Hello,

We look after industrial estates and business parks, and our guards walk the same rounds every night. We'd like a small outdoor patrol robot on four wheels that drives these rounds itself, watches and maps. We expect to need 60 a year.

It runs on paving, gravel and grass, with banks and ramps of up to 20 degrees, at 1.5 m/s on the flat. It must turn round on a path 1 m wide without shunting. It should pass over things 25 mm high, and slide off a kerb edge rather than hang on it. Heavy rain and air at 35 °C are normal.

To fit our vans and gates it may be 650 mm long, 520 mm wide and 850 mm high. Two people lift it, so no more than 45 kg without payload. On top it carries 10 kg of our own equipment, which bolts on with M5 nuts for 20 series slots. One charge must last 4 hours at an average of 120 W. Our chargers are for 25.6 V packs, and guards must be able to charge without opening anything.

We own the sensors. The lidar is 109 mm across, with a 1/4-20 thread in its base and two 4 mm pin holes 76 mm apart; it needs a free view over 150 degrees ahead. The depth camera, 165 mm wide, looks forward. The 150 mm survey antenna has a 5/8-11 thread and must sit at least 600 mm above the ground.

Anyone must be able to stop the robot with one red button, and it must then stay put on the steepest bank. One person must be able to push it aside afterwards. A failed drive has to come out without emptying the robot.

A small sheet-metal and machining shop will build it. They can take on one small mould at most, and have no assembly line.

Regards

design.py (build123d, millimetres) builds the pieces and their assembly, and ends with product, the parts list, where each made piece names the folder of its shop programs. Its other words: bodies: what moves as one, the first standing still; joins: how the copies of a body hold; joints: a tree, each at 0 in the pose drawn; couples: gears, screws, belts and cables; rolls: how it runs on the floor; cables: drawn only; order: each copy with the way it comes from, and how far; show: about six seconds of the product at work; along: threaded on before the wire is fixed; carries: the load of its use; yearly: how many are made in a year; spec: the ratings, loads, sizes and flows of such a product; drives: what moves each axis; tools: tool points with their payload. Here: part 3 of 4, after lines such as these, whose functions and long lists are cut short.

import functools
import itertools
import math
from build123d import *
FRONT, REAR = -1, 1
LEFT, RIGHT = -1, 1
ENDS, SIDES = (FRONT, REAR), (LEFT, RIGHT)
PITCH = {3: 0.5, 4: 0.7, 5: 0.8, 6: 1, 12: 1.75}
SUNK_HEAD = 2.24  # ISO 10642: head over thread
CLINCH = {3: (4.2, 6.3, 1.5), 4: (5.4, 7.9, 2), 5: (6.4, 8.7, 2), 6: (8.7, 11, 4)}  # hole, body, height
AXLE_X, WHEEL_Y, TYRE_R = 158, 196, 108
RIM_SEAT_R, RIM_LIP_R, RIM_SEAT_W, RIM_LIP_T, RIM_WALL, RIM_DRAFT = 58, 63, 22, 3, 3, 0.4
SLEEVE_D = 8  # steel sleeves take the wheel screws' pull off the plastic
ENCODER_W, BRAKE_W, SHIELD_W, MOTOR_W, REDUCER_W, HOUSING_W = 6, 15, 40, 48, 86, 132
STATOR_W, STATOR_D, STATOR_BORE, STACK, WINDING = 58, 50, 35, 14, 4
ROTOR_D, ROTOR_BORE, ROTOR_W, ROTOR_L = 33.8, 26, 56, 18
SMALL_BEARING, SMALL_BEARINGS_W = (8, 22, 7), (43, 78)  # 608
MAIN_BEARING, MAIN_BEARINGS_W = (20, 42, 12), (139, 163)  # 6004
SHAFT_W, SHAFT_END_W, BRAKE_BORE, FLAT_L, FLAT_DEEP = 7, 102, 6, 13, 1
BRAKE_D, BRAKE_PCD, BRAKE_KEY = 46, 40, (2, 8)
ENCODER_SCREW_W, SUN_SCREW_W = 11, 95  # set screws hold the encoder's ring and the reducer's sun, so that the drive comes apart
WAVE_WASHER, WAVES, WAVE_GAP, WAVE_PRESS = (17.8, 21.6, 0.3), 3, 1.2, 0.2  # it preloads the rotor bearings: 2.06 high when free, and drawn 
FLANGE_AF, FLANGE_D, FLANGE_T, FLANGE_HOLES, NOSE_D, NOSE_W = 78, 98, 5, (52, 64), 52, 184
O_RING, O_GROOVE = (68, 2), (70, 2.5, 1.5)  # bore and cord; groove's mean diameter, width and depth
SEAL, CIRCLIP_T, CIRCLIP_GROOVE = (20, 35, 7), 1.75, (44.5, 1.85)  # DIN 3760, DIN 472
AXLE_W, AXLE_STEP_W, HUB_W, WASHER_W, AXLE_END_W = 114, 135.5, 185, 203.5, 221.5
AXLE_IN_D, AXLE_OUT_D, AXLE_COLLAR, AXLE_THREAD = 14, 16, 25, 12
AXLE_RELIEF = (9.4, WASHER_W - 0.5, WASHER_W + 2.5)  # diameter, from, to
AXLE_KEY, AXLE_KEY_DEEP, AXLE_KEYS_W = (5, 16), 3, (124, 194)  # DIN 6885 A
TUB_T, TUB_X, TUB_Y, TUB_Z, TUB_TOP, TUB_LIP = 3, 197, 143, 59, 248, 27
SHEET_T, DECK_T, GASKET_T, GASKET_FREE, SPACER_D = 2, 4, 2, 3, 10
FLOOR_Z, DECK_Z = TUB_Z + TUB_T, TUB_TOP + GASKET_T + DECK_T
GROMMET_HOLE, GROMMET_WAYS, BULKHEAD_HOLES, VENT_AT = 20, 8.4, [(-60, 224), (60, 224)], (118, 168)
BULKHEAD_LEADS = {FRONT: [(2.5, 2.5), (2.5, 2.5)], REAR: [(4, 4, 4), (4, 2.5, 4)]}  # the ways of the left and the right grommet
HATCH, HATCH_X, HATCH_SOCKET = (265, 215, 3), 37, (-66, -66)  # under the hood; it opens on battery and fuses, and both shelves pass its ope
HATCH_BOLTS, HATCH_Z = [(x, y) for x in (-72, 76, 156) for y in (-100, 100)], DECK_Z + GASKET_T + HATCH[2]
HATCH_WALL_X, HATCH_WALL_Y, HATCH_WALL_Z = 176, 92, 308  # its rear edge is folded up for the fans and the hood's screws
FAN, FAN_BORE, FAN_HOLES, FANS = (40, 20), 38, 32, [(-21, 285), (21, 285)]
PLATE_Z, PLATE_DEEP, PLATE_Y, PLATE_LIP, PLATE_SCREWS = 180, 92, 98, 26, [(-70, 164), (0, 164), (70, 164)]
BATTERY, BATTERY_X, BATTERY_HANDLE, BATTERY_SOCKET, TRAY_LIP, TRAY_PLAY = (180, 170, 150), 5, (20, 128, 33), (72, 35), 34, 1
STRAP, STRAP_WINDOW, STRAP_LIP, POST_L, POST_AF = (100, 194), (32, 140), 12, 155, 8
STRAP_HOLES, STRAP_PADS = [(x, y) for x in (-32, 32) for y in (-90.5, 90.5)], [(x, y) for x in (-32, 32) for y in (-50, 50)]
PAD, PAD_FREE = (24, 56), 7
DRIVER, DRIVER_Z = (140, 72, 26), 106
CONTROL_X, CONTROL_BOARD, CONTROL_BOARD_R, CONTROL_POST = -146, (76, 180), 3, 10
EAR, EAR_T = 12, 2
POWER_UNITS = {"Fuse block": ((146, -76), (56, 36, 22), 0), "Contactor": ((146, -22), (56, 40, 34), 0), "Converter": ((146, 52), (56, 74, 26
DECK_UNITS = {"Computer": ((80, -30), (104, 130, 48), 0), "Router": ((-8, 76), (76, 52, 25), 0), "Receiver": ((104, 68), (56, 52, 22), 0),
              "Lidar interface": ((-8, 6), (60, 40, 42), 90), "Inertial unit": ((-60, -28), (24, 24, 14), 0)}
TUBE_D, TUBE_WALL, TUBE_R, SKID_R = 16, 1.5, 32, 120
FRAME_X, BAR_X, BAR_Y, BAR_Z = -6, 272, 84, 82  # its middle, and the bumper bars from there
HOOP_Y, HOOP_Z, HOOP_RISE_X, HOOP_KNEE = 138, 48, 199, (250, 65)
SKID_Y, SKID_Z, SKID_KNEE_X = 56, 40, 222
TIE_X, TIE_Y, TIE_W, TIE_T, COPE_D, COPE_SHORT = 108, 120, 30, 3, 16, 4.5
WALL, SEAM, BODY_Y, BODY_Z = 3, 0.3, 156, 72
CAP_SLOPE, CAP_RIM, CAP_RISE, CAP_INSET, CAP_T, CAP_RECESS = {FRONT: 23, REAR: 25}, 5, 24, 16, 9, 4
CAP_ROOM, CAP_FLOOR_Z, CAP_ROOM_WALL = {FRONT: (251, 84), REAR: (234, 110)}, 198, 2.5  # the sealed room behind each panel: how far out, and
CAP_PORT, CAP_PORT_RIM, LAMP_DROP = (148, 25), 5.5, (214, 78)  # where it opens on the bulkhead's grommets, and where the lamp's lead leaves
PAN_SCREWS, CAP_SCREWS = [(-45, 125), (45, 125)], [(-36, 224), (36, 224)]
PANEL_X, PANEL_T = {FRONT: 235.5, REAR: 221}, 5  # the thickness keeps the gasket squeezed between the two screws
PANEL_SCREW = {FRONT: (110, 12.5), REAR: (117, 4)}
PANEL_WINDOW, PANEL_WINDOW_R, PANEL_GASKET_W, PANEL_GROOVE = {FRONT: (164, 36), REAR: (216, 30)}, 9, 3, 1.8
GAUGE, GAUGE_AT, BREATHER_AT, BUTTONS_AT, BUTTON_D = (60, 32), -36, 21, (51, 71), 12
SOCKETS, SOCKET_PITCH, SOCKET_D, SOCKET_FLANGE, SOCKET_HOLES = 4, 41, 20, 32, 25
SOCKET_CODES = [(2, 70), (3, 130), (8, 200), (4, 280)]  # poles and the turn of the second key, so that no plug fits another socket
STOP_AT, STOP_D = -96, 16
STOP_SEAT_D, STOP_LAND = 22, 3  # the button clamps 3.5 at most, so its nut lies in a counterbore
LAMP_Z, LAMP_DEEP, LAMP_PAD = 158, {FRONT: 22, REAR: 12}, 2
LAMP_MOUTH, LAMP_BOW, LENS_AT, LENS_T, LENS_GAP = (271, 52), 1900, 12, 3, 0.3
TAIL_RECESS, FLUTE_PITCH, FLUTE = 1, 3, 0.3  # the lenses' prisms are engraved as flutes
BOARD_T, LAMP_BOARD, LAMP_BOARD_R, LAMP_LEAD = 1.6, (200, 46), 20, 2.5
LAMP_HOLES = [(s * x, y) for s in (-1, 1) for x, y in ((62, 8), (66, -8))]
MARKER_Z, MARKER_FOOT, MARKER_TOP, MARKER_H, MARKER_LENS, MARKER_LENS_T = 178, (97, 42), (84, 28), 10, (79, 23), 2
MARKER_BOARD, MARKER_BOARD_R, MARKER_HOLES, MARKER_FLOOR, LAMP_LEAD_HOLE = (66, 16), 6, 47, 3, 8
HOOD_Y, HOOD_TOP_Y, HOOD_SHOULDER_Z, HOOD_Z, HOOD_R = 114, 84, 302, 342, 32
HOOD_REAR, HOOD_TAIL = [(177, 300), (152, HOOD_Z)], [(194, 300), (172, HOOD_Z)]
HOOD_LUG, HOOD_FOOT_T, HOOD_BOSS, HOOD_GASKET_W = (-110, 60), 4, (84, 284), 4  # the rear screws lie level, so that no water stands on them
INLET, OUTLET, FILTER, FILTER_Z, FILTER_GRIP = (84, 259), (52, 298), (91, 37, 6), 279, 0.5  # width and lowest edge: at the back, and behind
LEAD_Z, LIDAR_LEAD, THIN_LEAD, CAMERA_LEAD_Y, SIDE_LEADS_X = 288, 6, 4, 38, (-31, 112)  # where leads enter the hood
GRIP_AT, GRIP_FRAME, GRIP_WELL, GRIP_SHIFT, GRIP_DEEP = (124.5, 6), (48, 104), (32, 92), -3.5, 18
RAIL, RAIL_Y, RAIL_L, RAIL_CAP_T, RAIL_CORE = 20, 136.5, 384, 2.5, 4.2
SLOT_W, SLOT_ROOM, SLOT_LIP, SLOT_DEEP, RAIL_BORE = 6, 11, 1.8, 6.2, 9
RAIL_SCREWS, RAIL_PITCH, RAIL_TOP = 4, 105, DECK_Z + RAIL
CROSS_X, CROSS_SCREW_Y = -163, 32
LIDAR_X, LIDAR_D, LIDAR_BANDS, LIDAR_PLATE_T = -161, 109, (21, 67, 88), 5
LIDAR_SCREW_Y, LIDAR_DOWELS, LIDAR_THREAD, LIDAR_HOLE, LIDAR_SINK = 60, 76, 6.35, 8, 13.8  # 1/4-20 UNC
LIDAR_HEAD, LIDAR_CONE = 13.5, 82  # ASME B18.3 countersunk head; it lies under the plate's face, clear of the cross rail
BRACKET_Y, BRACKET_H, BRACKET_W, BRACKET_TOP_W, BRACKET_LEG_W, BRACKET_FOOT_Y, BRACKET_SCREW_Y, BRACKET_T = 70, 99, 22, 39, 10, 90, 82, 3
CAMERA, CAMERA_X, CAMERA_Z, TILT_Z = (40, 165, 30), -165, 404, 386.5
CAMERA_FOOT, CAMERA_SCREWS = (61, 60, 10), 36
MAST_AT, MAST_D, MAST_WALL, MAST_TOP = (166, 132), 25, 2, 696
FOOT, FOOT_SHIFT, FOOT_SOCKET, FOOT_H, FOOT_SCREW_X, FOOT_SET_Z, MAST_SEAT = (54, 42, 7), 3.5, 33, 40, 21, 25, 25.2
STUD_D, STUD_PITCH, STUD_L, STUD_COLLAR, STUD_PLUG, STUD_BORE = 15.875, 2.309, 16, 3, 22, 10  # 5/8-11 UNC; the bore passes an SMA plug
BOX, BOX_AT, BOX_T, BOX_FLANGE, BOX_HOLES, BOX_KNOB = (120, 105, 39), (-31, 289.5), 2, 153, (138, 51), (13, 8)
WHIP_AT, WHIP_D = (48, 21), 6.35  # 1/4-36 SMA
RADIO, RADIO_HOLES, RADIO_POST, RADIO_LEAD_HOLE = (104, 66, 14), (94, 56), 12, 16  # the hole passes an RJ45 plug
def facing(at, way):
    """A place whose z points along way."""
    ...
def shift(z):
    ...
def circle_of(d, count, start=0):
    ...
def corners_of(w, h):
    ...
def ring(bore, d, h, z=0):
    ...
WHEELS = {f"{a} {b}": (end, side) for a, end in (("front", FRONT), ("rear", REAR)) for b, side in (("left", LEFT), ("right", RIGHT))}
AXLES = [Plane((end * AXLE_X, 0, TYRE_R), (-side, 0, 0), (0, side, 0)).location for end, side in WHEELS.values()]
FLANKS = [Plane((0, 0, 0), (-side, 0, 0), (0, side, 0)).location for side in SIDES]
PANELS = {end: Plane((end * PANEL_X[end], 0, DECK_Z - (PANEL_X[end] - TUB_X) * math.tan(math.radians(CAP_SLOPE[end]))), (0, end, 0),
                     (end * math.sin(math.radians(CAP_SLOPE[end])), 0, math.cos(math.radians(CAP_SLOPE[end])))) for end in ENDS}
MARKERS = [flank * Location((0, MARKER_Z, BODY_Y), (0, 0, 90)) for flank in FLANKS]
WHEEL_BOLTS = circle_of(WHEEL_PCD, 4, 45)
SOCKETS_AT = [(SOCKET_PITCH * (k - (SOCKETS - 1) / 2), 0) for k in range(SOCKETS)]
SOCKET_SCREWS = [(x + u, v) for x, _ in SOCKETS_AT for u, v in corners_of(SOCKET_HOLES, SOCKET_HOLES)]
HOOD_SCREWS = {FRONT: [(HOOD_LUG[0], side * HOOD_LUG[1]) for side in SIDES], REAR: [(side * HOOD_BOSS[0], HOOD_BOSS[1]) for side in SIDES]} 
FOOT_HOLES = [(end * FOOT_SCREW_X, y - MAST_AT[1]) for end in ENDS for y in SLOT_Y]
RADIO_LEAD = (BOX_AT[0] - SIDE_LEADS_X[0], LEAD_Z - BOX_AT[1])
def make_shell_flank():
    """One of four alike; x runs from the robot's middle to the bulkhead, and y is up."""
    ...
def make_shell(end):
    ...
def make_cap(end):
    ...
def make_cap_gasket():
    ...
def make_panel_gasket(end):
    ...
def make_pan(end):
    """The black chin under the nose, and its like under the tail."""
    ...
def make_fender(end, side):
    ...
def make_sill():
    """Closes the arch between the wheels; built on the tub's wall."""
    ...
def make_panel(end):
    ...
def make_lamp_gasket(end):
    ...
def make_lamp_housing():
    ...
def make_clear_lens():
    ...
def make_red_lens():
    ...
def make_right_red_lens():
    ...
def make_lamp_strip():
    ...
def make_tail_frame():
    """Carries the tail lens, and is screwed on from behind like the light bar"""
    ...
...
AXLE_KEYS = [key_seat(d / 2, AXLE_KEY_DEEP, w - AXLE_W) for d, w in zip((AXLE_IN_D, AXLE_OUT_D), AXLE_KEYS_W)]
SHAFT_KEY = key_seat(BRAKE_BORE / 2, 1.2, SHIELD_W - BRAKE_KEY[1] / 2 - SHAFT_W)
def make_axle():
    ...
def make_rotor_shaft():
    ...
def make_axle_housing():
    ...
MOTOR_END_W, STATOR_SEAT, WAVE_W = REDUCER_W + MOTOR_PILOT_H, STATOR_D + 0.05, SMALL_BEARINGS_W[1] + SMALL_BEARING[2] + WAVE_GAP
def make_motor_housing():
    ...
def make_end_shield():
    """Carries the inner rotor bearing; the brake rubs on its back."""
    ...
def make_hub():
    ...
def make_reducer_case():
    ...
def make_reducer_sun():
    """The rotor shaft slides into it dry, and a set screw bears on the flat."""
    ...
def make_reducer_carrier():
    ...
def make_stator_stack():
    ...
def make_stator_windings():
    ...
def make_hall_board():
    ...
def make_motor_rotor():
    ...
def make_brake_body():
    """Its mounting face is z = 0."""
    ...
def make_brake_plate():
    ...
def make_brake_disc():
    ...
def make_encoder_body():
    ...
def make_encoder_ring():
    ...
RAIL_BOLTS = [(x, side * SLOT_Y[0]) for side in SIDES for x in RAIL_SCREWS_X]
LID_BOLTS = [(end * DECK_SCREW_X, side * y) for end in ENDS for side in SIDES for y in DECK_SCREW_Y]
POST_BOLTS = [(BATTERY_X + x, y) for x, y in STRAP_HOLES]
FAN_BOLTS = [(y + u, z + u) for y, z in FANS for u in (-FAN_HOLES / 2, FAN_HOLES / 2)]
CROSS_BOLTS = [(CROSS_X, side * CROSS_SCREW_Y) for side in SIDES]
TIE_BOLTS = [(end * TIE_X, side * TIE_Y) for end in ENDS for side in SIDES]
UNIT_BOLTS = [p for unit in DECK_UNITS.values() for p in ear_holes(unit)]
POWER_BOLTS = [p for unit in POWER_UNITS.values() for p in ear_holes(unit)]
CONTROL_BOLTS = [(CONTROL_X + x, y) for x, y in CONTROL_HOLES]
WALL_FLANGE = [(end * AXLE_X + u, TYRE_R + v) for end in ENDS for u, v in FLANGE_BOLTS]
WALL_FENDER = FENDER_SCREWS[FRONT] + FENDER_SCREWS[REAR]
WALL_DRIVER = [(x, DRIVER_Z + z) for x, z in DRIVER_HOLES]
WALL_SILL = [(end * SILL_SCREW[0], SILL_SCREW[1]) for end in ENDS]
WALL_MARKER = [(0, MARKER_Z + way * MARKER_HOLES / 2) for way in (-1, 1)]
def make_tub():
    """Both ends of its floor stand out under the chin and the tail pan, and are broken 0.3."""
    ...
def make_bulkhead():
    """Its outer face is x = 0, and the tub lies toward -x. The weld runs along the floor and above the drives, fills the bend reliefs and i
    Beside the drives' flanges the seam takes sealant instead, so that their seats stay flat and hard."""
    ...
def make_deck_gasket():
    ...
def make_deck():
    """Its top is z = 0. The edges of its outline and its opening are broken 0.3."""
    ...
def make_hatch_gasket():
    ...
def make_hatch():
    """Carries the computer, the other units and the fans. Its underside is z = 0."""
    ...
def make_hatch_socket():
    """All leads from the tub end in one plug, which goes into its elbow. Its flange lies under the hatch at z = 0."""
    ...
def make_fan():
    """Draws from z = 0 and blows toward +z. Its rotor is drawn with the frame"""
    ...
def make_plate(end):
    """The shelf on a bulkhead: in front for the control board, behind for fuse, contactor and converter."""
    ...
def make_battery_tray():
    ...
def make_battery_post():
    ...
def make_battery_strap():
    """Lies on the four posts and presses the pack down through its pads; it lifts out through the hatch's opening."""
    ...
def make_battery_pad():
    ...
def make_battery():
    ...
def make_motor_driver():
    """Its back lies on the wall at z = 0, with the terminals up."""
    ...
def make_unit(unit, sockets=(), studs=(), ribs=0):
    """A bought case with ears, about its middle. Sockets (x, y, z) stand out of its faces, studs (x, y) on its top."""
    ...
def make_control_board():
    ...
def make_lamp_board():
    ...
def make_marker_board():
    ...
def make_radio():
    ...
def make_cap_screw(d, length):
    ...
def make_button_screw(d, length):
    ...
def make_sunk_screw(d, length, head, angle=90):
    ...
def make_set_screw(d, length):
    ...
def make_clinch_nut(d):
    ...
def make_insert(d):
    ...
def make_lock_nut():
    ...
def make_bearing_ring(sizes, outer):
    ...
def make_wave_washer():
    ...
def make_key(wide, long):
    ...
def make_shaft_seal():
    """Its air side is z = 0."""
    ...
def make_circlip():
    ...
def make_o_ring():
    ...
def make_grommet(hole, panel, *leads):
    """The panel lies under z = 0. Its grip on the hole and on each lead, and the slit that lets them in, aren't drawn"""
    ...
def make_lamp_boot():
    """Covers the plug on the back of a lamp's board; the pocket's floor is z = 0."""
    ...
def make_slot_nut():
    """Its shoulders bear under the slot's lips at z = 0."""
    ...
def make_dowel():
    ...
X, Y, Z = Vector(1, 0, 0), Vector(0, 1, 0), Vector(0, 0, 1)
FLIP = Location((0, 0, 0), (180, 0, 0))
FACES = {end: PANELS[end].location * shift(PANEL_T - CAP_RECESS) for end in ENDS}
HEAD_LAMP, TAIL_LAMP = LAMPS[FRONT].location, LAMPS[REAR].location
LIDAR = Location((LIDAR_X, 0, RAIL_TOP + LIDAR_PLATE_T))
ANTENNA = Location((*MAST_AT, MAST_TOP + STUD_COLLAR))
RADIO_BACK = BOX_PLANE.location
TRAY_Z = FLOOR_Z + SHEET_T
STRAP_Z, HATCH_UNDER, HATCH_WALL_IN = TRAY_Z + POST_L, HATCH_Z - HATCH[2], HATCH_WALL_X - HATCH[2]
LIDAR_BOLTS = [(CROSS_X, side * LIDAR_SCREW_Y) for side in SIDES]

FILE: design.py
BRACKET_BOLTS = [(CROSS_X, side * BRACKET_SCREW_Y) for side in SIDES]
FOOT_BOLTS = [(MAST_AT[0] + x, MAST_AT[1] + y) for x, y in FOOT_HOLES]
BOX_BOLTS = [(end * BOX_HOLES[0] / 2, DECK_Z + RAIL / 2 - BOX_AT[1]) for end in ENDS]
COMPUTER_PORTS = [(-52, y, z) for z in (12, 30) for y in (-39, -23, -7)]  # 19 V, CAN and inertial unit; camera, receiver and Ethernet
ROUTER_PORTS = [(x, 0, 25) for x in (-28, -14, 0, 14, 28)]  # 12 V, lidar, radio, computer and rear socket
INTERFACE_PORTS = [(-20, -6, LEAD_Z - HATCH_Z), (-10, -12, 42), (-10, 12, 42)]  # lidar, 12 V and Ethernet
RECEIVER_PORTS, INERTIAL_PORTS = [(8, 0, 22), (-16, 0, 22)], [(0, 0, 14)]
BULKHEADS = {end: Plane((end * TUB_X, 0, 0), (0, end, 0), (end, 0, 0)).location for end in ENDS}
SOCKET_PLACES = [FACES[REAR] * Location(at) for at in SOCKETS_AT]
POWER_PLACE, RELEASE_PLACE = [FACES[FRONT] * Location((u, 0)) for u in BUTTONS_AT]


def upright(points, z, way=1):
    return [facing((x, y, z), way * Z) for x, y in points]


def on_walls(points, y, way=1):
    """On both side walls, left first; way 1 faces outward."""
    return [facing((x, side * y, z), way * side * Y) for side in SIDES for x, z in points]


def on_ends(points, x, way=1):
    """On both bulkheads, front first; way 1 faces outward."""
    return [facing((end * x, y, z), way * end * X) for end in ENDS for y, z in points]


def on_hatch_wall(points, x, way=1):
    """On the hatch's folded edge; way 1 faces backward."""
    return [facing((x, y, z), way * X) for y, z in points]


def on(frames, z, points=((0, 0),), flip=False):
    return [frame * Location((u, v, z), (180 * flip, 0, 0)) for frame in frames for u, v in points]


def panel_bolts(z):
    return [place for end in ENDS for place in on([PANELS[end].location], z(end), [(side * PANEL_SCREW[end][0], PANEL_SCREW[end][1]) for side in SIDES])]


def many(shape, places):
    return [place * shape for place in places]


def unit_at(units, name, z):
    return Location((*units[name][0], z))


if __name__ == "__main__":
    clinch = {d: make_clinch_nut(d) for d in CLINCH}
    m3x6, m4x8, m4x10, m4x12 = make_button_screw(3, 6), make_button_screw(4, 8), make_button_screw(4, 10), make_button_screw(4, 12)
    m3x8, m4x25, m5x8, m5x10 = make_button_screw(3, 8), make_button_screw(4, 25), make_cap_screw(5, 8), make_cap_screw(5, 10)
    assembly = Compound(children=[
        Location() * make_tub(),  # Tub-1
        *many(make_bulkhead(), [Location((end * TUB_X, 0, 0), (0, 0, 180 * (end == FRONT))) for end in ENDS]),  # Bulkhead
        *many(clinch[6], on_walls(WALL_FLANGE, TUB_Y - TUB_T, -1) + upright(TIE_BOLTS, FLOOR_Z)),  # Tub nut M6
        *many(clinch[5], upright(RAIL_BOLTS, TUB_TOP - TUB_T, -1) + upright(POST_BOLTS, TUB_Z, -1)),  # Tub nut M5
        *many(clinch[4], on_walls(WALL_FENDER + WALL_SILL, TUB_Y - TUB_T, -1) + on_walls(WALL_DRIVER, TUB_Y)),  # Tub nut M4
        *many(clinch[4], upright(LID_BOLTS, TUB_TOP - TUB_T, -1) + on_ends(PAN_SCREWS, TUB_X - TUB_T, -1) + on_ends(PLATE_SCREWS, TUB_X)),  # Bulkhead nut
        *many(make_grommet(GROMMET_HOLE, TUB_T, *BULKHEAD_LEADS[FRONT][0]), on([BULKHEADS[FRONT]], 0, BULKHEAD_HOLES)),  # Nose grommet
        BULKHEADS[REAR] * Location(BULKHEAD_HOLES[0]) * make_grommet(GROMMET_HOLE, TUB_T, *BULKHEAD_LEADS[REAR][0]),  # Left tail grommet-1
        BULKHEADS[REAR] * Location(BULKHEAD_HOLES[1]) * make_grommet(GROMMET_HOLE, TUB_T, *BULKHEAD_LEADS[REAR][1]),  # Right tail grommet-1

        *many(make_grommet(LAMP_LEAD_HOLE, TUB_T, LAMP_LEAD), on_walls([(0, MARKER_Z)], TUB_Y)),  # Wall grommet
        *many(make_bumper_hoop(), [Location((FRAME_X, 0, 0), (0, 0, turn)) for turn in (180, 0)]),  # Bumper hoop
        *many(make_skid(), [Location((FRAME_X, y, 0)) for y in (-SKID_Y, 0, SKID_Y)]),  # Skid
        *many(make_frame_tie(), [Location((end * TIE_X, 0, HOOP_Z + TUBE_D / 2)) for end in ENDS]),  # Frame tie
        *many(make_button_screw(6, 12), upright(TIE_BOLTS, HOOP_Z + TUBE_D / 2, -1)),  # Frame screw

        *many(make_axle_housing(), on(AXLES, HOUSING_W)),  # Axle housing
        *many(make_axle(), on(AXLES, AXLE_W)),  # Axle
        *many(make_bearing_ring(MAIN_BEARING, False), [p for w in MAIN_BEARINGS_W for p in on(AXLES, w)]),  # Wheel bearing inner ring
        *many(make_bearing_ring(MAIN_BEARING, True), [p for w in MAIN_BEARINGS_W for p in on(AXLES, w)]),  # Wheel bearing outer ring
        *many(make_key(*AXLE_KEY), [p * seat.location for seat in AXLE_KEYS for p in on(AXLES, AXLE_W)]),  # Axle key
        *many(make_circlip(), on(AXLES, MAIN_BEARINGS_W[0] - CIRCLIP_T)),  # Circlip
        *many(make_shaft_seal(), on(AXLES, NOSE_W, flip=True)),  # Shaft seal
        *many(make_o_ring(), on(AXLES, TUB_Y + O_GROOVE[2] / 2)),  # Flange O-ring
        *many(make_reducer_case(), on(AXLES, REDUCER_W)),  # Reducer case
        *many(make_reducer_sun(), on(AXLES, REDUCER_W)),  # Reducer sun
        *many(make_set_screw(4, 4), [axle * facing((0, SMALL_BEARING[0] / 2 - FLAT_DEEP + 4, SUN_SCREW_W), Y) for axle in AXLES]),  # Sun screw
        *many(make_reducer_carrier(), on(AXLES, REDUCER_W)),  # Reducer carrier
        *many(make_cap_screw(4, 45), on(AXLES, REDUCER_W + 9, REDUCER_BOLTS, True)),  # Reducer screw
        *many(make_motor_housing(), on(AXLES, MOTOR_W)),  # Motor housing
        *many(make_stator_stack(), on(AXLES, STATOR_W)),  # Stator stack
        *many(make_stator_windings(), on(AXLES, STATOR_W)),  # Stator windings
        *many(make_hall_board(), on(AXLES, STATOR_W)),  # Hall board
        *many(make_motor_rotor(), on(AXLES, ROTOR_W)),  # Motor rotor
        *many(make_rotor_shaft(), on(AXLES, SHAFT_W)),  # Rotor shaft
        *many(make_bearing_ring(SMALL_BEARING, False), [p for w in SMALL_BEARINGS_W for p in on(AXLES, w)]),  # Rotor bearing inner ring
        *many(make_bearing_ring(SMALL_BEARING, True), [p for w in SMALL_BEARINGS_W for p in on(AXLES, w)]),  # Rotor bearing outer ring
        *many(make_wave_washer(), on(AXLES, WAVE_W - WAVE_GAP - WAVE_PRESS)),  # Wave washer
        *many(make_end_shield(), on(AXLES, SHIELD_W)),  # End shield
        *many(make_cap_screw(4, 55), on(AXLES, SHIELD_W, TIES, True)),  # Motor screw
        *many(make_key(*BRAKE_KEY), [p * SHAFT_KEY.location for p in on(AXLES, SHAFT_W)]),  # Brake key
        *many(make_brake_body(), on(AXLES, SHIELD_W, flip=True)),  # Brake body
        *many(make_brake_plate(), on(AXLES, SHIELD_W, flip=True)),  # Brake plate
        *many(make_brake_disc(), [axle * Location((0, 0, SHIELD_W), (0, 180, 0)) for axle in AXLES]),  # Brake disc
        *many(make_encoder_body(), on(AXLES, ENCODER_W)),  # Encoder body
        *many(make_encoder_ring(), on(AXLES, ENCODER_W)),  # Encoder ring
        *many(make_set_screw(3, 6), [axle * facing((BRAKE_BORE / 2 - 0.01 + 6, 0, ENCODER_SCREW_W), X) for axle in AXLES]),  # Encoder screw
        *many(make_cap_screw(3, 40), on(AXLES, ENCODER_W, BRAKE_BOLTS, True)),  # Brake screw
        *many(make_button_screw(6, 12), on(AXLES, TUB_Y + FLANGE_T, FLANGE_BOLTS)),  # Flange screw

        *many(make_hub(), on(AXLES, HUB_W)),  # Hub
        *many(ring(13, 24, 2.5), on(AXLES, WASHER_W)),  # Axle washer
        *many(make_lock_nut(), on(AXLES, WASHER_W + 2.5)),  # Axle nut
        *many(make_rim_half(), on(AXLES, WHEEL_Y, flip=True) + on(AXLES, WHEEL_Y)),  # Rim half
        *many(make_tyre(), on(AXLES, WHEEL_Y)),  # Tyre
        *many(ring(6.4, SLEEVE_D, 2 * RIM_WALL), on(AXLES, WHEEL_Y - RIM_WALL, WHEEL_BOLTS)),  # Wheel sleeve
        *many(ring(6.4, 12, 1.6), on(AXLES, WHEEL_Y + RIM_WALL, WHEEL_BOLTS)),  # Wheel washer
        *many(make_button_screw(6, 16), on(AXLES, WHEEL_Y + RIM_WALL + 1.6, WHEEL_BOLTS)),  # Wheel screw
        *many(make_hub_cover(), on(AXLES, WHEEL_Y + RIM_SEAT_W + RIM_LIP_T)),  # Hub cover

        *many(make_motor_driver(), on(FLANKS, TUB_Y - TUB_T, [(0, DRIVER_Z)])),  # Motor driver
        *many(m4x10, on_walls(WALL_DRIVER, TUB_Y - TUB_T - 3, -1)),  # Driver screw
        Location() * make_plate(FRONT),  # Board plate-1
        Location() * make_plate(REAR),  # Power plate-1
        *many(clinch[4], upright(POWER_BOLTS, PLATE_Z - SHEET_T, -1)),  # Plate nut
        *many(m4x8, on_ends(PLATE_SCREWS, TUB_X - TUB_T - SHEET_T, -1)),  # Plate screw
        *many(ring(3, CLINCH[3][0], CONTROL_POST), upright(CONTROL_BOLTS, PLATE_Z - SHEET_T)),  # Board post
        Location((CONTROL_X, 0, PLATE_Z - SHEET_T + CONTROL_POST)) * make_control_board(),  # Control board-1
        *many(m3x6, upright(CONTROL_BOLTS, PLATE_Z - SHEET_T + CONTROL_POST + BOARD_T)),  # Board screw
        unit_at(POWER_UNITS, "Fuse block", PLATE_Z) * make_unit(POWER_UNITS["Fuse block"], studs=[(-18, 0), (18, 8), (0, -10), (18, -10)]),  # Fuse block-1
        unit_at(POWER_UNITS, "Contactor", PLATE_Z) * make_unit(POWER_UNITS["Contactor"], [(-28, 12, 22)], [(-14, 0), (14, 0)]),  # Contactor-1
        unit_at(POWER_UNITS, "Converter", PLATE_Z) * make_unit(POWER_UNITS["Converter"], [(18, -20, 26), (-18, 20, 26)]),  # Converter-1
        *many(m4x8, upright(POWER_BOLTS, PLATE_Z + EAR_T)),  # Power screw
        Location((BATTERY_X, 0, FLOOR_Z)) * make_battery_tray(),  # Battery tray-1
        *many(make_battery_post(), [Location((x, y, TRAY_Z)) for x, y in POST_BOLTS]),  # Battery post
        Location((BATTERY_X, 0, TRAY_Z)) * make_battery(),  # Battery-1
        *many(make_battery_pad(), [Location((BATTERY_X + x, y, STRAP_Z - PAD_FREE)) for x, y in STRAP_PADS]),  # Battery pad
        Location((BATTERY_X, 0, STRAP_Z)) * make_battery_strap(),  # Battery strap-1
        *many(m5x10, upright(POST_BOLTS, STRAP_Z + SHEET_T)),  # Strap screw

        Location() * make_pan(FRONT),  # Chin-1
        Location() * make_pan(REAR),  # Tail pan-1
        *many(m4x10, on_ends(PAN_SCREWS, TUB_X + WALL + 1)),  # Pan screw
        *many(make_sill(), on(FLANKS, TUB_Y)),  # Sill
        *many(m4x12, on_walls(WALL_SILL, TUB_Y + 6)),  # Sill screw
        Location() * make_shell(FRONT),  # Front shell-1
        Location() * make_shell(REAR),  # Rear shell-1
        *many(make_shell_flank(), [Plane((0, side * (BODY_Y - WALL / 2), 0), end * X, -end * Y).location for end, side in WHEELS.values()]),  # Shell flank
        AXLES[0] * make_fender(FRONT, LEFT),  # Front left fender-1
        AXLES[1] * make_fender(FRONT, RIGHT),  # Front right fender-1
        AXLES[2] * make_fender(REAR, LEFT),  # Rear left fender-1
        AXLES[3] * make_fender(REAR, RIGHT),  # Rear right fender-1
        *many(m4x25, on_walls(WALL_FENDER, BODY_Y + WALL)),  # Fender screw
        HEAD_LAMP * make_lamp_housing(),  # Lamp housing-1
        TAIL_LAMP * make_tail_frame(),  # Tail frame-1
        HEAD_LAMP * make_lamp_gasket(FRONT),  # Head lamp gasket-1
        TAIL_LAMP * make_lamp_gasket(REAR),  # Tail lamp gasket-1
        *many(make_lamp_boot(), [HEAD_LAMP, TAIL_LAMP]),  # Lamp boot
        *many(make_insert(3), on([HEAD_LAMP, TAIL_LAMP], LAMP_PAD + BOARD_T, LAMP_HOLES, True)),  # Lamp insert
        *many(make_lamp_board(), on([HEAD_LAMP, TAIL_LAMP], LAMP_PAD)),  # Lamp board
        *many(make_button_screw(3, 12), on([HEAD_LAMP, TAIL_LAMP], -WALL, LAMP_HOLES, True)),  # Lamp screw
        HEAD_LAMP * shift(LENS_AT) * make_clear_lens(),  # Clear lens-1
        HEAD_LAMP * shift(LENS_AT) * make_red_lens(),  # Red lens-1
        HEAD_LAMP * shift(LENS_AT) * make_right_red_lens(),  # Right red lens-1
        HEAD_LAMP * shift(LENS_AT + LENS_T) * make_lamp_strip(),  # Lamp strip-1
        TAIL_LAMP * shift(LAMP_DEEP[REAR] - TAIL_RECESS) * make_tail_lens(),  # Tail lens-1
        *many(make_marker_bezel(), MARKERS),  # Marker bezel
        *many(make_marker_board(), on(MARKERS, MARKER_FLOOR)),  # Marker board
        *many(make_insert(3), on_walls(WALL_MARKER, BODY_Y + MARKER_FLOOR) + on_walls(WALL_MARKER, TUB_Y, -1)),  # Marker insert
        *many(m3x6, on_walls(WALL_MARKER, BODY_Y + MARKER_FLOOR + BOARD_T)),  # Marker board screw
        *many(m3x8, on_walls(WALL_MARKER, TUB_Y - TUB_T, -1)),  # Marker screw
        *many(make_marker_lens(), on(MARKERS, MARKER_H - MARKER_LENS_T)),  # Marker lens

        shift(TUB_TOP + (GASKET_T - GASKET_FREE) / 2) * make_deck_gasket(),  # Deck gasket-1
        *many(ring(5.3, SPACER_D, GASKET_T), upright(RAIL_BOLTS + LID_BOLTS, TUB_TOP) + upright(HATCH_BOLTS, DECK_Z)),  # Deck spacer
        shift(DECK_Z) * make_deck(),  # Deck-1
        *many(clinch[4], upright(HATCH_BOLTS + HOOD_SCREWS[FRONT], DECK_Z - DECK_T, -1)),  # Deck nut M4
        *many(clinch[5], upright(CROSS_BOLTS, DECK_Z - DECK_T, -1)),  # Deck nut M5
        *many(make_sunk_screw(4, 12, 4 * SUNK_HEAD), upright(LID_BOLTS, DECK_Z)),  # Deck screw
        shift(DECK_Z) * make_hatch_gasket(),  # Hatch gasket-1
        shift(HATCH_UNDER) * make_hatch(),  # Hatch-1
        *many(clinch[4], upright(UNIT_BOLTS, HATCH_UNDER, -1) + on_hatch_wall(HOOD_SCREWS[REAR], HATCH_WALL_IN, -1)),  # Hatch nut
        Location((*HATCH_SOCKET, HATCH_UNDER)) * make_hatch_socket(),  # Hatch socket-1
        Location((*HATCH_SOCKET, HATCH_Z + 3)) * make_panel_nut(SOCKET_D, 24),  # Hatch socket nut-1
        *many(make_fan(), on_hatch_wall(FANS, HATCH_WALL_IN, -1)),  # Fan
        *many(m3x8, on_hatch_wall(FAN_BOLTS, HATCH_WALL_X)),  # Fan screw
        *many(m4x12, upright(HATCH_BOLTS, HATCH_Z)),  # Hatch screw
        unit_at(DECK_UNITS, "Computer", HATCH_Z) * make_unit(DECK_UNITS["Computer"], COMPUTER_PORTS, ribs=9),  # Computer-1
        unit_at(DECK_UNITS, "Router", HATCH_Z) * make_unit(DECK_UNITS["Router"], ROUTER_PORTS),  # Router-1
        unit_at(DECK_UNITS, "Receiver", HATCH_Z) * make_unit(DECK_UNITS["Receiver"], RECEIVER_PORTS),  # Receiver-1
        unit_at(DECK_UNITS, "Lidar interface", HATCH_Z) * make_unit(DECK_UNITS["Lidar interface"], INTERFACE_PORTS),  # Lidar interface-1
        unit_at(DECK_UNITS, "Inertial unit", HATCH_Z) * make_unit(DECK_UNITS["Inertial unit"], INERTIAL_PORTS),  # Inertial unit-1
        *many(m4x8, upright(UNIT_BOLTS, HATCH_Z + EAR_T)),  # Unit screw

        Location() * make_cap(FRONT),  # Nose cap-1
        Location() * make_cap(REAR),  # Tail cap-1
        *many(make_insert(4), panel_bolts(lambda end: -CAP_RECESS) + on_ends(CAP_SCREWS, TUB_X, -1)),  # Cap insert
        *many(make_cap_gasket(), on(BULKHEADS.values(), GASKET_T - GASKET_FREE, [(0, BULKHEAD_HOLES[0][1])])),  # Cap gasket
        *many(make_grommet(LAMP_LEAD_HOLE, CAP_ROOM_WALL, LAMP_LEAD), upright([(end * LAMP_DROP[0], LAMP_DROP[1]) for end in ENDS], CAP_FLOOR_Z)),  # Cap grommet
        FACES[FRONT] * shift(-PANEL_T - PANEL_GROOVE) * make_panel_gasket(FRONT),  # Nose panel gasket-1
        FACES[REAR] * shift(-PANEL_T - PANEL_GROOVE) * make_panel_gasket(REAR),  # Tail panel gasket-1
        *many(m4x10, on_ends(CAP_SCREWS, TUB_X - TUB_T, -1)),  # Cap screw
        FACES[FRONT] * shift(-PANEL_T) * make_panel(FRONT),  # Nose panel-1
        FACES[REAR] * shift(-PANEL_T) * make_panel(REAR),  # Tail panel-1
        *many(make_cap_screw(4, 10), panel_bolts(lambda end: PANEL_T - CAP_RECESS)),  # Panel screw
        FACES[FRONT] * Location((GAUGE_AT, 0, -PANEL_T)) * make_gauge(),  # Battery gauge-1
        *many(make_breather(), on(BULKHEADS.values(), 0, [VENT_AT]) + on([FACES[FRONT]], 0, [(BREATHER_AT, 0)])),  # Breather
        *many(make_panel_nut(BUTTON_D, 15), on(BULKHEADS.values(), -TUB_T, [VENT_AT]) + on([FACES[FRONT]], -PANEL_T, [(BREATHER_AT, 0)])),  # Breather nut
        POWER_PLACE * make_button_body(),  # Button body-1
        POWER_PLACE * make_button_cap(),  # Button cap-1
        POWER_PLACE * make_panel_nut(BUTTON_D, 14, PANEL_T),  # Button nut-1
        RELEASE_PLACE * make_button_body(),  # Release button body-1
        RELEASE_PLACE * make_button_cap(),  # Release button cap-1
        RELEASE_PLACE * make_panel_nut(BUTTON_D, 14, PANEL_T),  # Release button nut-1
        SOCKET_PLACES[0] * make_aviation_socket(*SOCKET_CODES[0]),  # Aviation socket-1
        SOCKET_PLACES[1] * make_aviation_socket(*SOCKET_CODES[1]),  # Payload socket-1
        SOCKET_PLACES[2] * make_aviation_socket(*SOCKET_CODES[2]),  # Network socket-1
        SOCKET_PLACES[3] * make_aviation_socket(*SOCKET_CODES[3]),  # Bus socket-1
        *many(m3x8, on([FACES[REAR]], 2.5, SOCKET_SCREWS)),  # Socket screw
        SOCKET_PLACES[0] * make_aviation_plug(SOCKET_CODES[0][1]),  # Aviation plug-1
        SOCKET_PLACES[1] * make_aviation_plug(SOCKET_CODES[1][1]),  # Payload plug-1
        SOCKET_PLACES[2] * make_aviation_plug(SOCKET_CODES[2][1]),  # Network plug-1
        SOCKET_PLACES[3] * make_aviation_plug(SOCKET_CODES[3][1]),  # Bus plug-1
        FACES[REAR] * Location((STOP_AT, 0, 0)) * make_stop_body(),  # Stop button body-1
        FACES[REAR] * Location((STOP_AT, 0, 0)) * make_stop_head(),  # Stop button head-1
        FACES[REAR] * Location((STOP_AT, 0, -STOP_LAND - 4)) * ring(STOP_D, 20, 4),  # Stop button nut-1
        FACES[REAR] * Location((STOP_AT, 0, 0)) * make_stop_contacts(),  # Stop button contacts-1

        Location() * make_hood_gasket(),  # Hood gasket-1
        LIDAR_ENTRY.location * make_lead_seal(LIDAR_LEAD),  # Lidar lead seal-1
        *many(make_lead_seal(THIN_LEAD), [entry.location for entry in (CAMERA_ENTRY, *SIDE_ENTRIES)]),  # Lead seal
        Location() * make_hood(),  # Hood-1
        Location() * make_hood_front(),  # Hood front-1
        Location() * make_hood_rear(),  # Hood rear-1
        Location((*GRIP_AT, HOOD_Z)) * make_hood_grip(),  # Hood grip-1
        Plane((FILTER_X, 0, FILTER_Z), Y, -X).location * make_filter_mat(),  # Filter mat-1
        *many(m4x12, upright(HOOD_SCREWS[FRONT], DECK_Z + HOOD_FOOT_T)),  # Hood front screw
        *many(m4x25, on_hatch_wall(HOOD_SCREWS[REAR], HOOD_TAIL[0][0])),  # Hood rear screw

        *many(make_rail(2, RAIL_L), [Location((0, side * RAIL_Y, DECK_Z + RAIL / 2), (0, 0, 180 * (side == LEFT))) for side in SIDES]),  # Rail
        *many(make_rail_cap(), [Plane((end * RAIL_L / 2, side * RAIL_Y, DECK_Z + RAIL / 2), Y, end * X).location for end in ENDS for side in SIDES]),  # Rail cap
        Location((CROSS_X, 0, DECK_Z + RAIL / 2), (0, 0, 90)) * make_rail(1, CROSS_L),  # Cross rail-1
        *many(make_cap_screw(5, 25), upright(RAIL_BOLTS, RAIL_TOP - SLOT_DEEP)),  # Rail screw
        *many(make_cap_screw(5, 20), upright(CROSS_BOLTS, RAIL_TOP - SLOT_DEEP)),  # Cross rail screw
        *many(make_slot_nut(), [Location((x, y, RAIL_TOP - SLOT_LIP), (0, 0, 90)) for x, y in LIDAR_BOLTS + BRACKET_BOLTS]
              + [Location((x, y, RAIL_TOP - SLOT_LIP)) for x, y in FOOT_BOLTS] + on([RADIO_BACK], -SLOT_LIP, BOX_BOLTS)),  # Slot nut
        LIDAR * shift(-LIDAR_PLATE_T) * make_lidar_plate(),  # Lidar plate-1
        *many(make_dowel(), on([LIDAR], -LIDAR_PLATE_T, circle_of(LIDAR_DOWELS, 2))),  # Lidar dowel
        LIDAR * make_lidar_base(),  # Lidar base-1
        LIDAR * make_lidar_window(),  # Lidar window-1
        LIDAR * make_lidar_top(),  # Lidar top-1
        LIDAR * make_lidar_rotor(),  # Lidar rotor-1
        LIDAR * shift(sunk_depth(LIDAR_SINK, LIDAR_HEAD, LIDAR_CONE) - LIDAR_PLATE_T) * FLIP * make_sunk_screw(LIDAR_THREAD, 12.7, LIDAR_HEAD, LIDAR_CONE),  # Lidar screw-1
        *many(m5x10, upright(LIDAR_BOLTS, RAIL_TOP + LIDAR_PLATE_T)),  # Lidar plate screw
        Location((CROSS_X, 0, RAIL_TOP)) * make_camera_bracket(),  # Camera bracket-1
        *many(m5x8, upright(BRACKET_BOLTS, RAIL_TOP + BRACKET_T)),  # Bracket screw
        Location((CAMERA_X, 0, RAIL_TOP + BRACKET_H)) * make_camera_foot(),  # Camera foot-1
        Location((CAMERA_X, 0, TILT_Z)) * make_camera_head(),  # Camera head-1
        facing((CAMERA_X - CAMERA[0] / 2 + 3, -10, CAMERA_Z), -X) * make_camera_lens(),  # Camera lens-1
        *many(m3x8, upright([(CROSS_X, side * CAMERA_SCREWS / 2) for side in SIDES], RAIL_TOP + BRACKET_H - BRACKET_T, -1)),  # Camera screw
        RADIO_BACK * make_radio_plate(),  # Radio plate-1
        *many(ring(3, CLINCH[3][0], RADIO_POST), on([RADIO_BACK], 0, corners_of(*RADIO_HOLES))),  # Radio post
        RADIO_BACK * Location((*RADIO_LEAD, BOX_T)) * make_grommet(RADIO_LEAD_HOLE, BOX_T, THIN_LEAD),  # Radio grommet-1
        RADIO_BACK * shift(RADIO_POST) * make_radio(),  # Radio-1
        *many(m3x6, on([RADIO_BACK], RADIO_POST + BOARD_T, corners_of(*RADIO_HOLES))),  # Radio screw
        RADIO_BACK * shift(BOX_T) * make_radio_box(),  # Radio box-1
        RADIO_BACK * facing((WHIP_AT[0], -BOX[1] / 2, BOX_T + WHIP_AT[1]), Y) * make_stub_antenna(),  # Stub antenna-1
        RADIO_BACK * facing((WHIP_AT[0], BOX_T + 3 - BOX[1] / 2, BOX_T + WHIP_AT[1]), Y) * make_panel_nut(WHIP_D, 8),  # Stub antenna nut-1
        *many(ring(5.3, 10, 1), on([RADIO_BACK], 2 * BOX_T, BOX_BOLTS)),  # Box washer
        *many(make_box_screw(), on([RADIO_BACK], 2 * BOX_T + 1, BOX_BOLTS)),  # Box screw
        Location((*MAST_AT, RAIL_TOP)) * make_mast_foot(),  # Mast foot-1
        *many(make_cap_screw(5, 12), upright(FOOT_BOLTS, MAST_Z)),  # Foot screw
        Location((*MAST_AT, MAST_Z)) * make_mast(),  # Mast-1

        *many(make_set_screw(4, 4), [facing(Vector(*MAST_AT, RAIL_TOP + FOOT_SET_Z) + (MAST_D / 2 + 4) * way, way) for way in FOOT_SET_WAYS]),  # Mast screw
        Location((*MAST_AT, MAST_TOP)) * make_antenna_stud(),  # Antenna stud-1
        ANTENNA * make_antenna_base(),  # Antenna base-1
        ANTENNA * make_antenna_body(),  # Antenna dome-1
        ANTENNA * make_antenna_band(),  # Antenna band-1
    ])


# ---------------------------------------------------------------- product

WHITE, BLACK, COAL = "#f1f1f1 paint", "#1f1f21 paint", "#343436 paint"
SHEET_ALLOY, BAR_ALLOY, RAIL_ALLOY, PRINT = "aluminium 5052-H32", "aluminium 6061-T6", "aluminium 6063-T6", "PA12"


def made(material, finish, *names):
    return {name: {"folder": name.lower().replace(" ", "_"), "material": material, "finish": finish} for name in names}


def stock(standard, *names, finish="stainless steel"):
    return {name: {"bought": standard, "finish": finish} for name in names}


def sold(what, material, finish, grams, *threads, **more):
    return {"bought": what, "material": material, "finish": finish, "grams": grams, **({"threads": list(threads)} if threads else {}), **more}


def thread(male, d, pitch, z0, z1, at=(0, 0)):
    return {"male": male, "d": d, "pitch": pitch, "from": [*at, z0], "to": [*at, z1]}


def cross_thread(d, way, r0, r1, z):
    """A tapped hole for a set screw, from radius r0 in to r1."""
    return {"male": False, "d": d, "pitch": PITCH[d], "from": list(r0 * way + z * Z), "to": list(r1 * way + z * Z)}


def nos(name, *numbers):
    return [f"{name}-{n}" for n in numbers]


def run(name, last, first=1):
    return nos(name, *range(first, last + 1))


def share(name, k, each, after=0):
    """The copies that belong to the k-th wheel, side or end."""
    return run(name, after + k * each, after + (k - 1) * each + 1)


def joined(how, copies, host):
    return [[copy, host, how] for copy in copies]


def put(copies, way=Z, travel=40):
    return {"put": [copies] if isinstance(copies, str) else copies, "from": [round(c, 4) for c in way], "travel": travel}


def led(copies, *moves):
    return {"put": [copies] if isinstance(copies, str) else copies, "path": [list(move) for move in moves]}


def group(name, first, *steps):
    return {"group": name, "steps": [{"put": [first] if isinstance(first, str) else first}, *steps]}


def spot(place, *point):
    return tuple((place * Location(point)).position)


def cable(d, *corners, finish="black rubber", start="chassis"):
    """A lead along corners, each bent to a radius of 3.3 diameters."""
    points = [Vector(c) for c in corners]
    ways = [(b - a).normalized() for a, b in zip(points, points[1:])]
    marks = [(points[0], ways[0])]
    for corner, a, b in zip(points[1:], ways, ways[1:]):
        r, half = 3.3 * d, math.radians(a.get_angle(b)) / 2
        middle = corner + (b - a).normalized() * r * (1 / math.cos(half) - 1)
        marks += [(corner - a * r * math.tan(half), a), (middle, (a + b).normalized()), (corner + b * r * math.tan(half), b)]
    marks.append((points[-1], ways[-1]))
    return {"d": d, "finish": finish, "through": [["chassis" if k else start, [round(c, 2) for c in p], [round(c, 3) for c in way]] for k, (p, way) in enumerate(marks)]}


MOTOR = "frameless torque motor 50 x 14, bore 26, 0.42 N m (1.2 peak), 24 V 8.8 A, with Hall sensors"
REDUCER = "planetary reducer 25:1, two stages, 66 mm, 20 N m (40 peak)"
BRAKE = "spring-applied brake 0.5 N m, 24 V 7 W, bore 6, 46 x 25"
ENCODER = "magnetic kit encoder, 1024 lines, 5 V, bore 6"
SCANNER = "16-beam lidar with its own spin motor, 109 mm, 12 V 9 W, IP67"
DEPTH_CAMERA = "depth camera 165 x 40 x 30 on a friction hinge, USB 5 V 2.4 W"
DISH = "GNSS survey antenna, 150 mm, 5/8-11"
STOP = "emergency stop button 16 mm, twist release, 2 NC 3 A, IP65"
BUTTON = "panel push button 12 mm, latching, flush, 3 A, IP67"
RELEASE = "panel push button 12 mm, momentary, flush, 2 A, IP67"
SOCKET_NAMES = ("Aviation", "Payload", "Network", "Bus")  # for the charger, the payload's supply, Ethernet and CAN

PIECES = {
    **made(SHEET_ALLOY, BLACK, "Tub", "Bulkhead", "Deck"),
    **made(SHEET_ALLOY, "aluminium", "Hatch", "Board plate", "Power plate", "Battery tray", "Battery strap"),
    **made(SHEET_ALLOY, COAL, "Nose panel", "Tail panel", "Radio box", "Radio plate", "Lidar plate"),
    **made("structural steel S355", COAL, "Camera bracket"),
    **made("mild steel S235", COAL, "Bumper hoop", "Skid", "Frame tie"),
    **made(BAR_ALLOY, "#303032 anodised aluminium", "Axle housing", "Mast foot", "Antenna stud"),
    **made(BAR_ALLOY, "aluminium", "Motor housing"),
    **made(RAIL_ALLOY, "#47474a anodised aluminium", "Rail", "Cross rail", "Mast"),
    **made("alloy steel 42CrMo4", "zinc steel", "Axle", "Rotor shaft"),
    **made("steel C45", "zinc steel", "End shield", "Hub"),
    **made("ABS", WHITE, "Shell flank"),
    **made("PA6-GF30", "black plastic", "Rim half"),
    **made(PRINT, WHITE, "Front shell", "Rear shell", "Hood", "Hub cover"),
    **made(PRINT, COAL, "Nose cap", "Tail cap", "Hood front", "Hood rear", "Lamp strip", *[f"{name.capitalize()} fender" for name in WHEELS]),
    **made(PRINT, BLACK, "Chin", "Tail pan", "Sill", "Lamp housing", "Tail frame", "Marker bezel", "Hood grip"),
    **made("acrylic", "#f4f4f4 plastic", "Clear lens"),
    **made("acrylic", "#d8261c plastic", "Red lens", "Right red lens", "Tail lens"),
    **made("acrylic", "#3a1614 plastic", "Marker lens"),
    **made("foam", "black foam", "Deck gasket", "Hatch gasket", "Hood gasket", "Cap gasket", "Nose panel gasket", "Tail panel gasket", "Head lamp gasket", "Tail lamp gasket",
           "Lead seal", "Lidar lead seal", "Battery pad"),  # closed-cell EPDM, ASTM D1056 grade 2A1
    **made("foam", "grey foam", "Filter mat"),  # open-cell, 30 pores an inch
    **made("FR4", "green", "Control board", "Lamp board", "Marker board"),

    # Screws have a locking patch, which also seals those that pass a nut in the tub's wall; cap, marker and lamp screws have a sealing coat under the head
    **stock("CLINCH M6", "Tub nut M6"),
    **stock("CLINCH M5", "Tub nut M5", "Deck nut M5"),
    **stock("CLINCH M4", "Tub nut M4", "Bulkhead nut", "Plate nut", "Deck nut M4", "Hatch nut"),
    **stock(f"STANDOFF M3x{CONTROL_POST}", "Board post"),
    **stock(f"STANDOFF M3x{RADIO_POST}", "Radio post"),
    **stock("INSERT M4x6", "Cap insert", finish="brass"),
    **stock("INSERT M3x4", "Lamp insert", "Marker insert", finish="brass"),
    **stock("ISO7380 M3x6", "Board screw", "Marker board screw", "Radio screw"),
    **stock("ISO7380 M3x8", "Marker screw", "Camera screw", "Fan screw", "Socket screw"),
    **stock("ISO7380 M3x12", "Lamp screw"),
    **stock("ISO7380 M4x8", "Plate screw", "Power screw", "Unit screw"),
    **stock("ISO7380 M4x10", "Driver screw", "Pan screw", "Cap screw"),
    **stock("ISO7380 M4x12", "Hatch screw"),
    **stock("ISO7380 M4x12", "Sill screw", "Hood front screw", finish="blackened steel"),
    **stock("ISO7380 M4x25", "Fender screw", "Hood rear screw", finish="blackened steel"),
    **stock("ISO7380 M6x12", "Frame screw", "Flange screw"),
    **stock("ISO7380 M6x16", "Wheel screw"),
    **stock("ISO4762 M3x40", "Brake screw"),
    **stock("ISO4762 M4x10", "Panel screw"),
    **stock("ISO4762 M4x45", "Reducer screw"),
    **stock("ISO4762 M4x55", "Motor screw"),
    **stock("ISO4762 M5x8", "Bracket screw"),
    **stock("ISO4762 M5x10", "Lidar plate screw", "Strap screw"),
    **stock("ISO4762 M5x12", "Foot screw"),
    **stock("ISO4762 M5x20", "Cross rail screw"),
    **stock("ISO4762 M5x25", "Rail screw"),
    **stock("ISO10642 M4x12", "Deck screw"),
    **stock("ISO4026 M3x6", "Encoder screw"),
    **stock("ISO4026 M4x4", "Mast screw", "Sun screw"),
    **stock("ISO7040 M12", "Axle nut"),  # 20 N m, which the hub bears on the axle's shoulder
    **stock("ISO7089 M12", "Axle washer"),
    **stock("ISO7089 M5", "Box washer"),
    **stock("ISO7089 M6", "Wheel washer"),
    **stock("ISO2338 4x10", "Lidar dowel"),
    **stock("BEARING 6004", "Wheel bearing inner ring", "Wheel bearing outer ring", finish="bright steel"),
    **stock("BEARING 608", "Rotor bearing inner ring", "Rotor bearing outer ring", finish="bright steel"),
    **stock("ORING 68x2", "Flange O-ring", finish="black rubber"),

    "Axle key": sold("parallel key DIN6885 A 5 x 5 x 16, steel C45", "steel C45", "bright steel", 2.9),
    "Brake key": sold("parallel key DIN6885 A 2 x 2 x 8, steel C45", "steel C45", "bright steel", 0.2),
    "Circlip": sold("bore circlip DIN 472 42 x 1.75, groove 44.5 x 1.85", "spring steel", "blackened spring steel", 5.4, flexible=True),
    "Shaft seal": sold("rotary shaft seal 20 x 35 x 7, type AS, nbr", "rubber", "black rubber", 10),
    "Wave washer": sold("wave spring washer for bearing 608, 21.6 x 17.8 x 0.3, 30 N", "spring steel", "blackened spring steel", 0.28, flexible=True),
    "Wheel sleeve": sold("spacer sleeve 8 x 6.4 x 6", "stainless steel 304", "stainless steel", 0.9),
    "Deck spacer": sold("spacer ring 10 x 5.3 x 2", "aluminium", "aluminium", 0.3),
    "Nose grommet": sold("split sealing grommet, hole 20, panel 3, two ways of 2.5", "rubber", "black rubber", 2.9),
    "Left tail grommet": sold("split sealing grommet, hole 20, panel 3, three ways of 4", "rubber", "black rubber", 2.7),
    "Right tail grommet": sold("split sealing grommet, hole 20, panel 3, two ways of 4 and one of 2.5", "rubber", "black rubber", 2.8),
    "Cap grommet": sold("split sealing grommet, hole 8, panel 2.5, bore 2.5", "rubber", "black rubber", 0.5),
    "Lamp boot": sold("sealing boot, hole 20, panel 3, bore 2.5", "rubber", "black rubber", 2.6),
    "Wall grommet": sold("split sealing grommet, hole 8, panel 3, bore 2.5", "rubber", "black rubber", 0.5),
    "Radio grommet": sold("split sealing grommet, hole 16, panel 2, bore 4", "rubber", "black rubber", 1.6),
    "Battery post": sold("hexagon spacer M5 x 155, male and female, 8 across flats", "aluminium", "aluminium", 23, thread(True, 5, 0.8, -8, 0), thread(False, 5, 0.8, POST_L, POST_L - 10)),
    "Box screw": sold("knurled thumb screw M5 x 10", "stainless steel 304", "blackened steel", 9, thread(True, 5, 0.8, -10, 0)),
    "Slot nut": sold("T-slot nut with spring ball for 20 series profile, M5, steel", "mild steel", "zinc steel", 2.2, thread(False, 5, 0.8, 0.8, -3.7)),
    "Rail cap": sold("end cap for 20 x 40 profile", "PA6", "#3c3c3e plastic", 2.5),
    "Lidar screw": sold("countersunk socket screw 1/4-20 x 1/2 in", "stainless steel 304", "stainless steel", 4, thread(True, LIDAR_THREAD, 1.27, -12.7, -4.2)),
    "Tyre": sold("foam-filled block-tread tyre 216 x 61 with splined bead for a 116 mm split rim", "rubber", "#242425 rubber", 1100),

    "Stator stack": sold(MOTOR, "laminated silicon steel", "steel", 69),
    "Stator windings": sold(MOTOR, "copper, potted", "copper", 43),
    "Hall board": sold(MOTOR, "FR4", "green", 2),
    "Motor rotor": sold(MOTOR, "steel ring with neodymium magnets", "nickel", 49),
    "Reducer case": sold(REDUCER, "steel", "blackened steel", 620, *[thread(False, 4, 0.7, 0, 12, at) for at in TIES]),
    "Reducer sun": sold(REDUCER, "steel", "bright steel", 20, cross_thread(4, Y, 7, SMALL_BEARING[0] / 2 - FLAT_DEEP, SUN_SCREW_W - REDUCER_W)),
    "Reducer carrier": sold(REDUCER, "steel", "bright steel", 130),
    "Brake body": sold(BRAKE, "mild steel S235", "zinc steel", 148),
    "Brake plate": sold(BRAKE, "mild steel S235", "nitrided grey steel", 29),
    "Brake disc": sold(BRAKE, "steel hub, aluminium disc with linings", "black linings", 13),
    "Encoder body": sold(ENCODER, "PBT-GF30", "black plastic", 16),
    "Encoder ring": sold(ENCODER, "steel hub with magnet ring", "nickel", 9, cross_thread(3, X, 10, BRAKE_BORE / 2, ENCODER_SCREW_W - ENCODER_W)),

    "Battery": sold("LiFePO4 battery 25.6 V 24 Ah, with protection circuit (60 A, 150 A for 10 s), thermistor and charge counter on CAN", "ABS", "#2b4f8c plastic", 6000),
    "Motor driver": sold("two-channel brushless servo driver 24 V, 2 x 15 A, 30 A peak, CAN, with logic supply, safe torque off and braking resistor (200 J)", "aluminium", "#303a48 paint", 380),
    "Fuse block": sold("fuse block 32 V: slow main fuse 60 A, branch fuses 10 A, minus bar", "PA6", "black plastic", 110),
    "Contactor": sold("DC contactor 100 A with mirror contact, coil 24 V 3 W", "PA6", "grey plastic", 190),
    "Hatch socket": sold("angled bulkhead connector 20 mm, 16 poles, 5 A, IP67", "PA6", "black plastic", 24, thread(True, SOCKET_D, 1, 0, 10)),
    "Hatch socket nut": sold("lock nut M20 x 1", "nickel brass", "nickel", 4.5, thread(False, SOCKET_D, 1, -3, 0)),
    "Fan": sold("fan 40 x 20, 12 V 1.5 W, 17 m3/h, IP55, with M3 inserts", "PBT", "black plastic", 30, *[thread(False, 3, 0.5, 0, FAN[1], at) for at in corners_of(FAN_HOLES, FAN_HOLES)]),
    "Converter": sold("DC converter 24 V to 19 V 5 A and 12 V 4 A, with ignition input and off-delay", "aluminium", "aluminium", 220),
    "Computer": sold("fanless computer 19 V 30 W, with CAN, USB and Ethernet", "aluminium", "#2c2c2e paint", 950),
    "Router": sold("mobile router with Ethernet switch and PoE port, 12 V 5 W", "aluminium", "#6a6e74 paint", 160),
    "Receiver": sold("RTK GNSS receiver, USB 5 V 1.5 W", "aluminium", "#6a6e74 paint", 90),
    "Lidar interface": sold("lidar interface box, 12 V, Ethernet", "ABS", "black plastic", 110),
    "Inertial unit": sold("nine-axis inertial unit, USB 5 V 0.3 W", "aluminium", "#c8641e paint", 25),
    "Radio": sold("video and data radio module, potted, PoE 12 V 6 W", "FR4", "tin", 95),
    "Stub antenna": sold("stub antenna 2.4 GHz with SMA bulkhead jack", "brass", "black plastic", 6, thread(True, WHIP_D, 0.706, 0, 7)),
    "Stub antenna nut": sold("SMA bulkhead nut 1/4-36", "brass", "brass", 0.5, thread(False, WHIP_D, 0.706, -3, 0)),
    "Antenna base": sold(DISH, "aluminium", BLACK, 60, thread(False, STUD_D, STUD_PITCH, 0, 18)),
    "Antenna dome": sold(DISH, "ASA", "#f1f1f1 plastic", 290),
    "Antenna band": sold(DISH, "TPU", "#2a2a2c plastic", 15),
    "Lidar base": sold(SCANNER, "aluminium", "#7e7e81 paint", 300, thread(False, LIDAR_THREAD, 1.27, 0, 10)),
    "Lidar window": sold(SCANNER, "PC", "#3f8fd0 plastic", 50),
    "Lidar top": sold(SCANNER, "aluminium", "#7e7e81 paint", 140),
    "Lidar rotor": sold(SCANNER, "aluminium", "black plastic", 380),
    "Camera foot": sold(DEPTH_CAMERA, "ABS", "#303032 plastic", 70, *[thread(False, 3, 0.5, 0, 6, (CROSS_X - CAMERA_X, side * CAMERA_SCREWS / 2)) for side in SIDES]),
    "Camera head": sold(DEPTH_CAMERA, "ABS", "#303032 plastic", 228),
    "Camera lens": sold(DEPTH_CAMERA, "glass", "#59609c plastic", 0.3),
    "Battery gauge": sold("charge display on CAN, 24 V 0.2 W, IP65", "PC", "#56585c plastic", 28),
    "Breather": sold("membrane breather vent M12 x 1.5, IP67", "stainless steel 304", "stainless steel", 32, thread(True, BUTTON_D, 1.5, -10, 0)),
    "Breather nut": sold("gland lock nut M12 x 1.5", "nickel brass", "nickel", 2, thread(False, BUTTON_D, 1.5, -3, 0)),
    "Button body": sold(BUTTON, "stainless steel 304", "stainless steel", 5, thread(True, BUTTON_D, 0.75, -12, 0)),
    "Button cap": sold(BUTTON, "stainless steel 304", "stainless steel", 0.8),
    "Button nut": sold(BUTTON, "nickel brass", "nickel", 1.1, thread(False, BUTTON_D, 0.75, -PANEL_T - 3, -PANEL_T)),
    "Release button body": sold(RELEASE, "stainless steel 304", "stainless steel", 5, thread(True, BUTTON_D, 0.75, -12, 0)),
    "Release button cap": sold(RELEASE, "stainless steel 304", "stainless steel", 0.8),
    "Release button nut": sold(RELEASE, "nickel brass", "nickel", 1.1, thread(False, BUTTON_D, 0.75, -PANEL_T - 3, -PANEL_T)),
    **{f"{name} socket": sold(f"circular flange socket 20 mm, {poles} poles, keyed at {turn} degrees, IP67", "zinc", "nickel", 30, thread(True, 22, 1, 7, 16))
       for name, (poles, turn) in zip(SOCKET_NAMES, SOCKET_CODES)},
    **{f"{name} plug": sold(f"circular plug 20 mm with blind end, keyed at {turn} degrees, IP67", "zinc", "nickel", 62, thread(False, 22, 1, 7, 16))
       for name, (_, turn) in zip(SOCKET_NAMES, SOCKET_CODES)},
    "Stop button body": sold(STOP, "PA6", "black plastic", 5, thread(True, STOP_D, 1, -9.5, -0.5)),
    "Stop button head": sold(STOP, "PA6", "#d8261c plastic", 6),
    "Stop button nut": sold(STOP, "PA6", "grey plastic", 1.5, thread(False, STOP_D, 1, 0, 4)),
    "Stop button contacts": sold(STOP, "PA6", "grey plastic", 5),
}
PIECES["Axle"]["threads"] = [thread(True, AXLE_THREAD, PITCH[AXLE_THREAD], AXLE_RELIEF[2] - AXLE_W, AXLE_END_W - AXLE_W)]

BODIES = {"chassis": ["Tub-1"], "lidar rotor": ["Lidar rotor-1"], "camera": ["Camera head-1", "Camera lens-1"], "stop head": ["Stop button head-1"],
          "power button": ["Button cap-1"], "release button": ["Release button cap-1"]}
NORMAL = {end: PANELS[end].z_dir for end in ENDS}
JOINTS = [
    {"name": "lidar", "type": "hinge", "on": "chassis", "moves": "lidar rotor", "at": spot(LIDAR, 0, 0, LIDAR_BANDS[0]), "axis": [0, 0, 1]},
    {"name": "camera tilt", "type": "hinge", "on": "chassis", "moves": "camera", "at": [CAMERA_X, 0, TILT_Z], "axis": [0, 1, 0], "range": [-15, 15],
     "holds_by": ["Camera foot-1", "Camera head-1"]},
    {"name": "stop", "type": "slide", "on": "chassis", "moves": "stop head", "at": spot(FACES[REAR], STOP_AT, 0, 0), "axis": list(-NORMAL[REAR]), "range": [0, 4]},
    *[{"name": name, "type": "slide", "on": "chassis", "moves": name, "at": spot(FACES[FRONT], u, 0, 0), "axis": list(-NORMAL[FRONT]), "range": [0, 1.5]}
      for name, u in zip(("power button", "release button"), BUTTONS_AT)],
]
DRIVES, COUPLES = [{"joint": "lidar", "by": ["Lidar base-1", "Lidar rotor-1"], "rated": 0.02, "peak": 0.04, "speed": 7200}], []
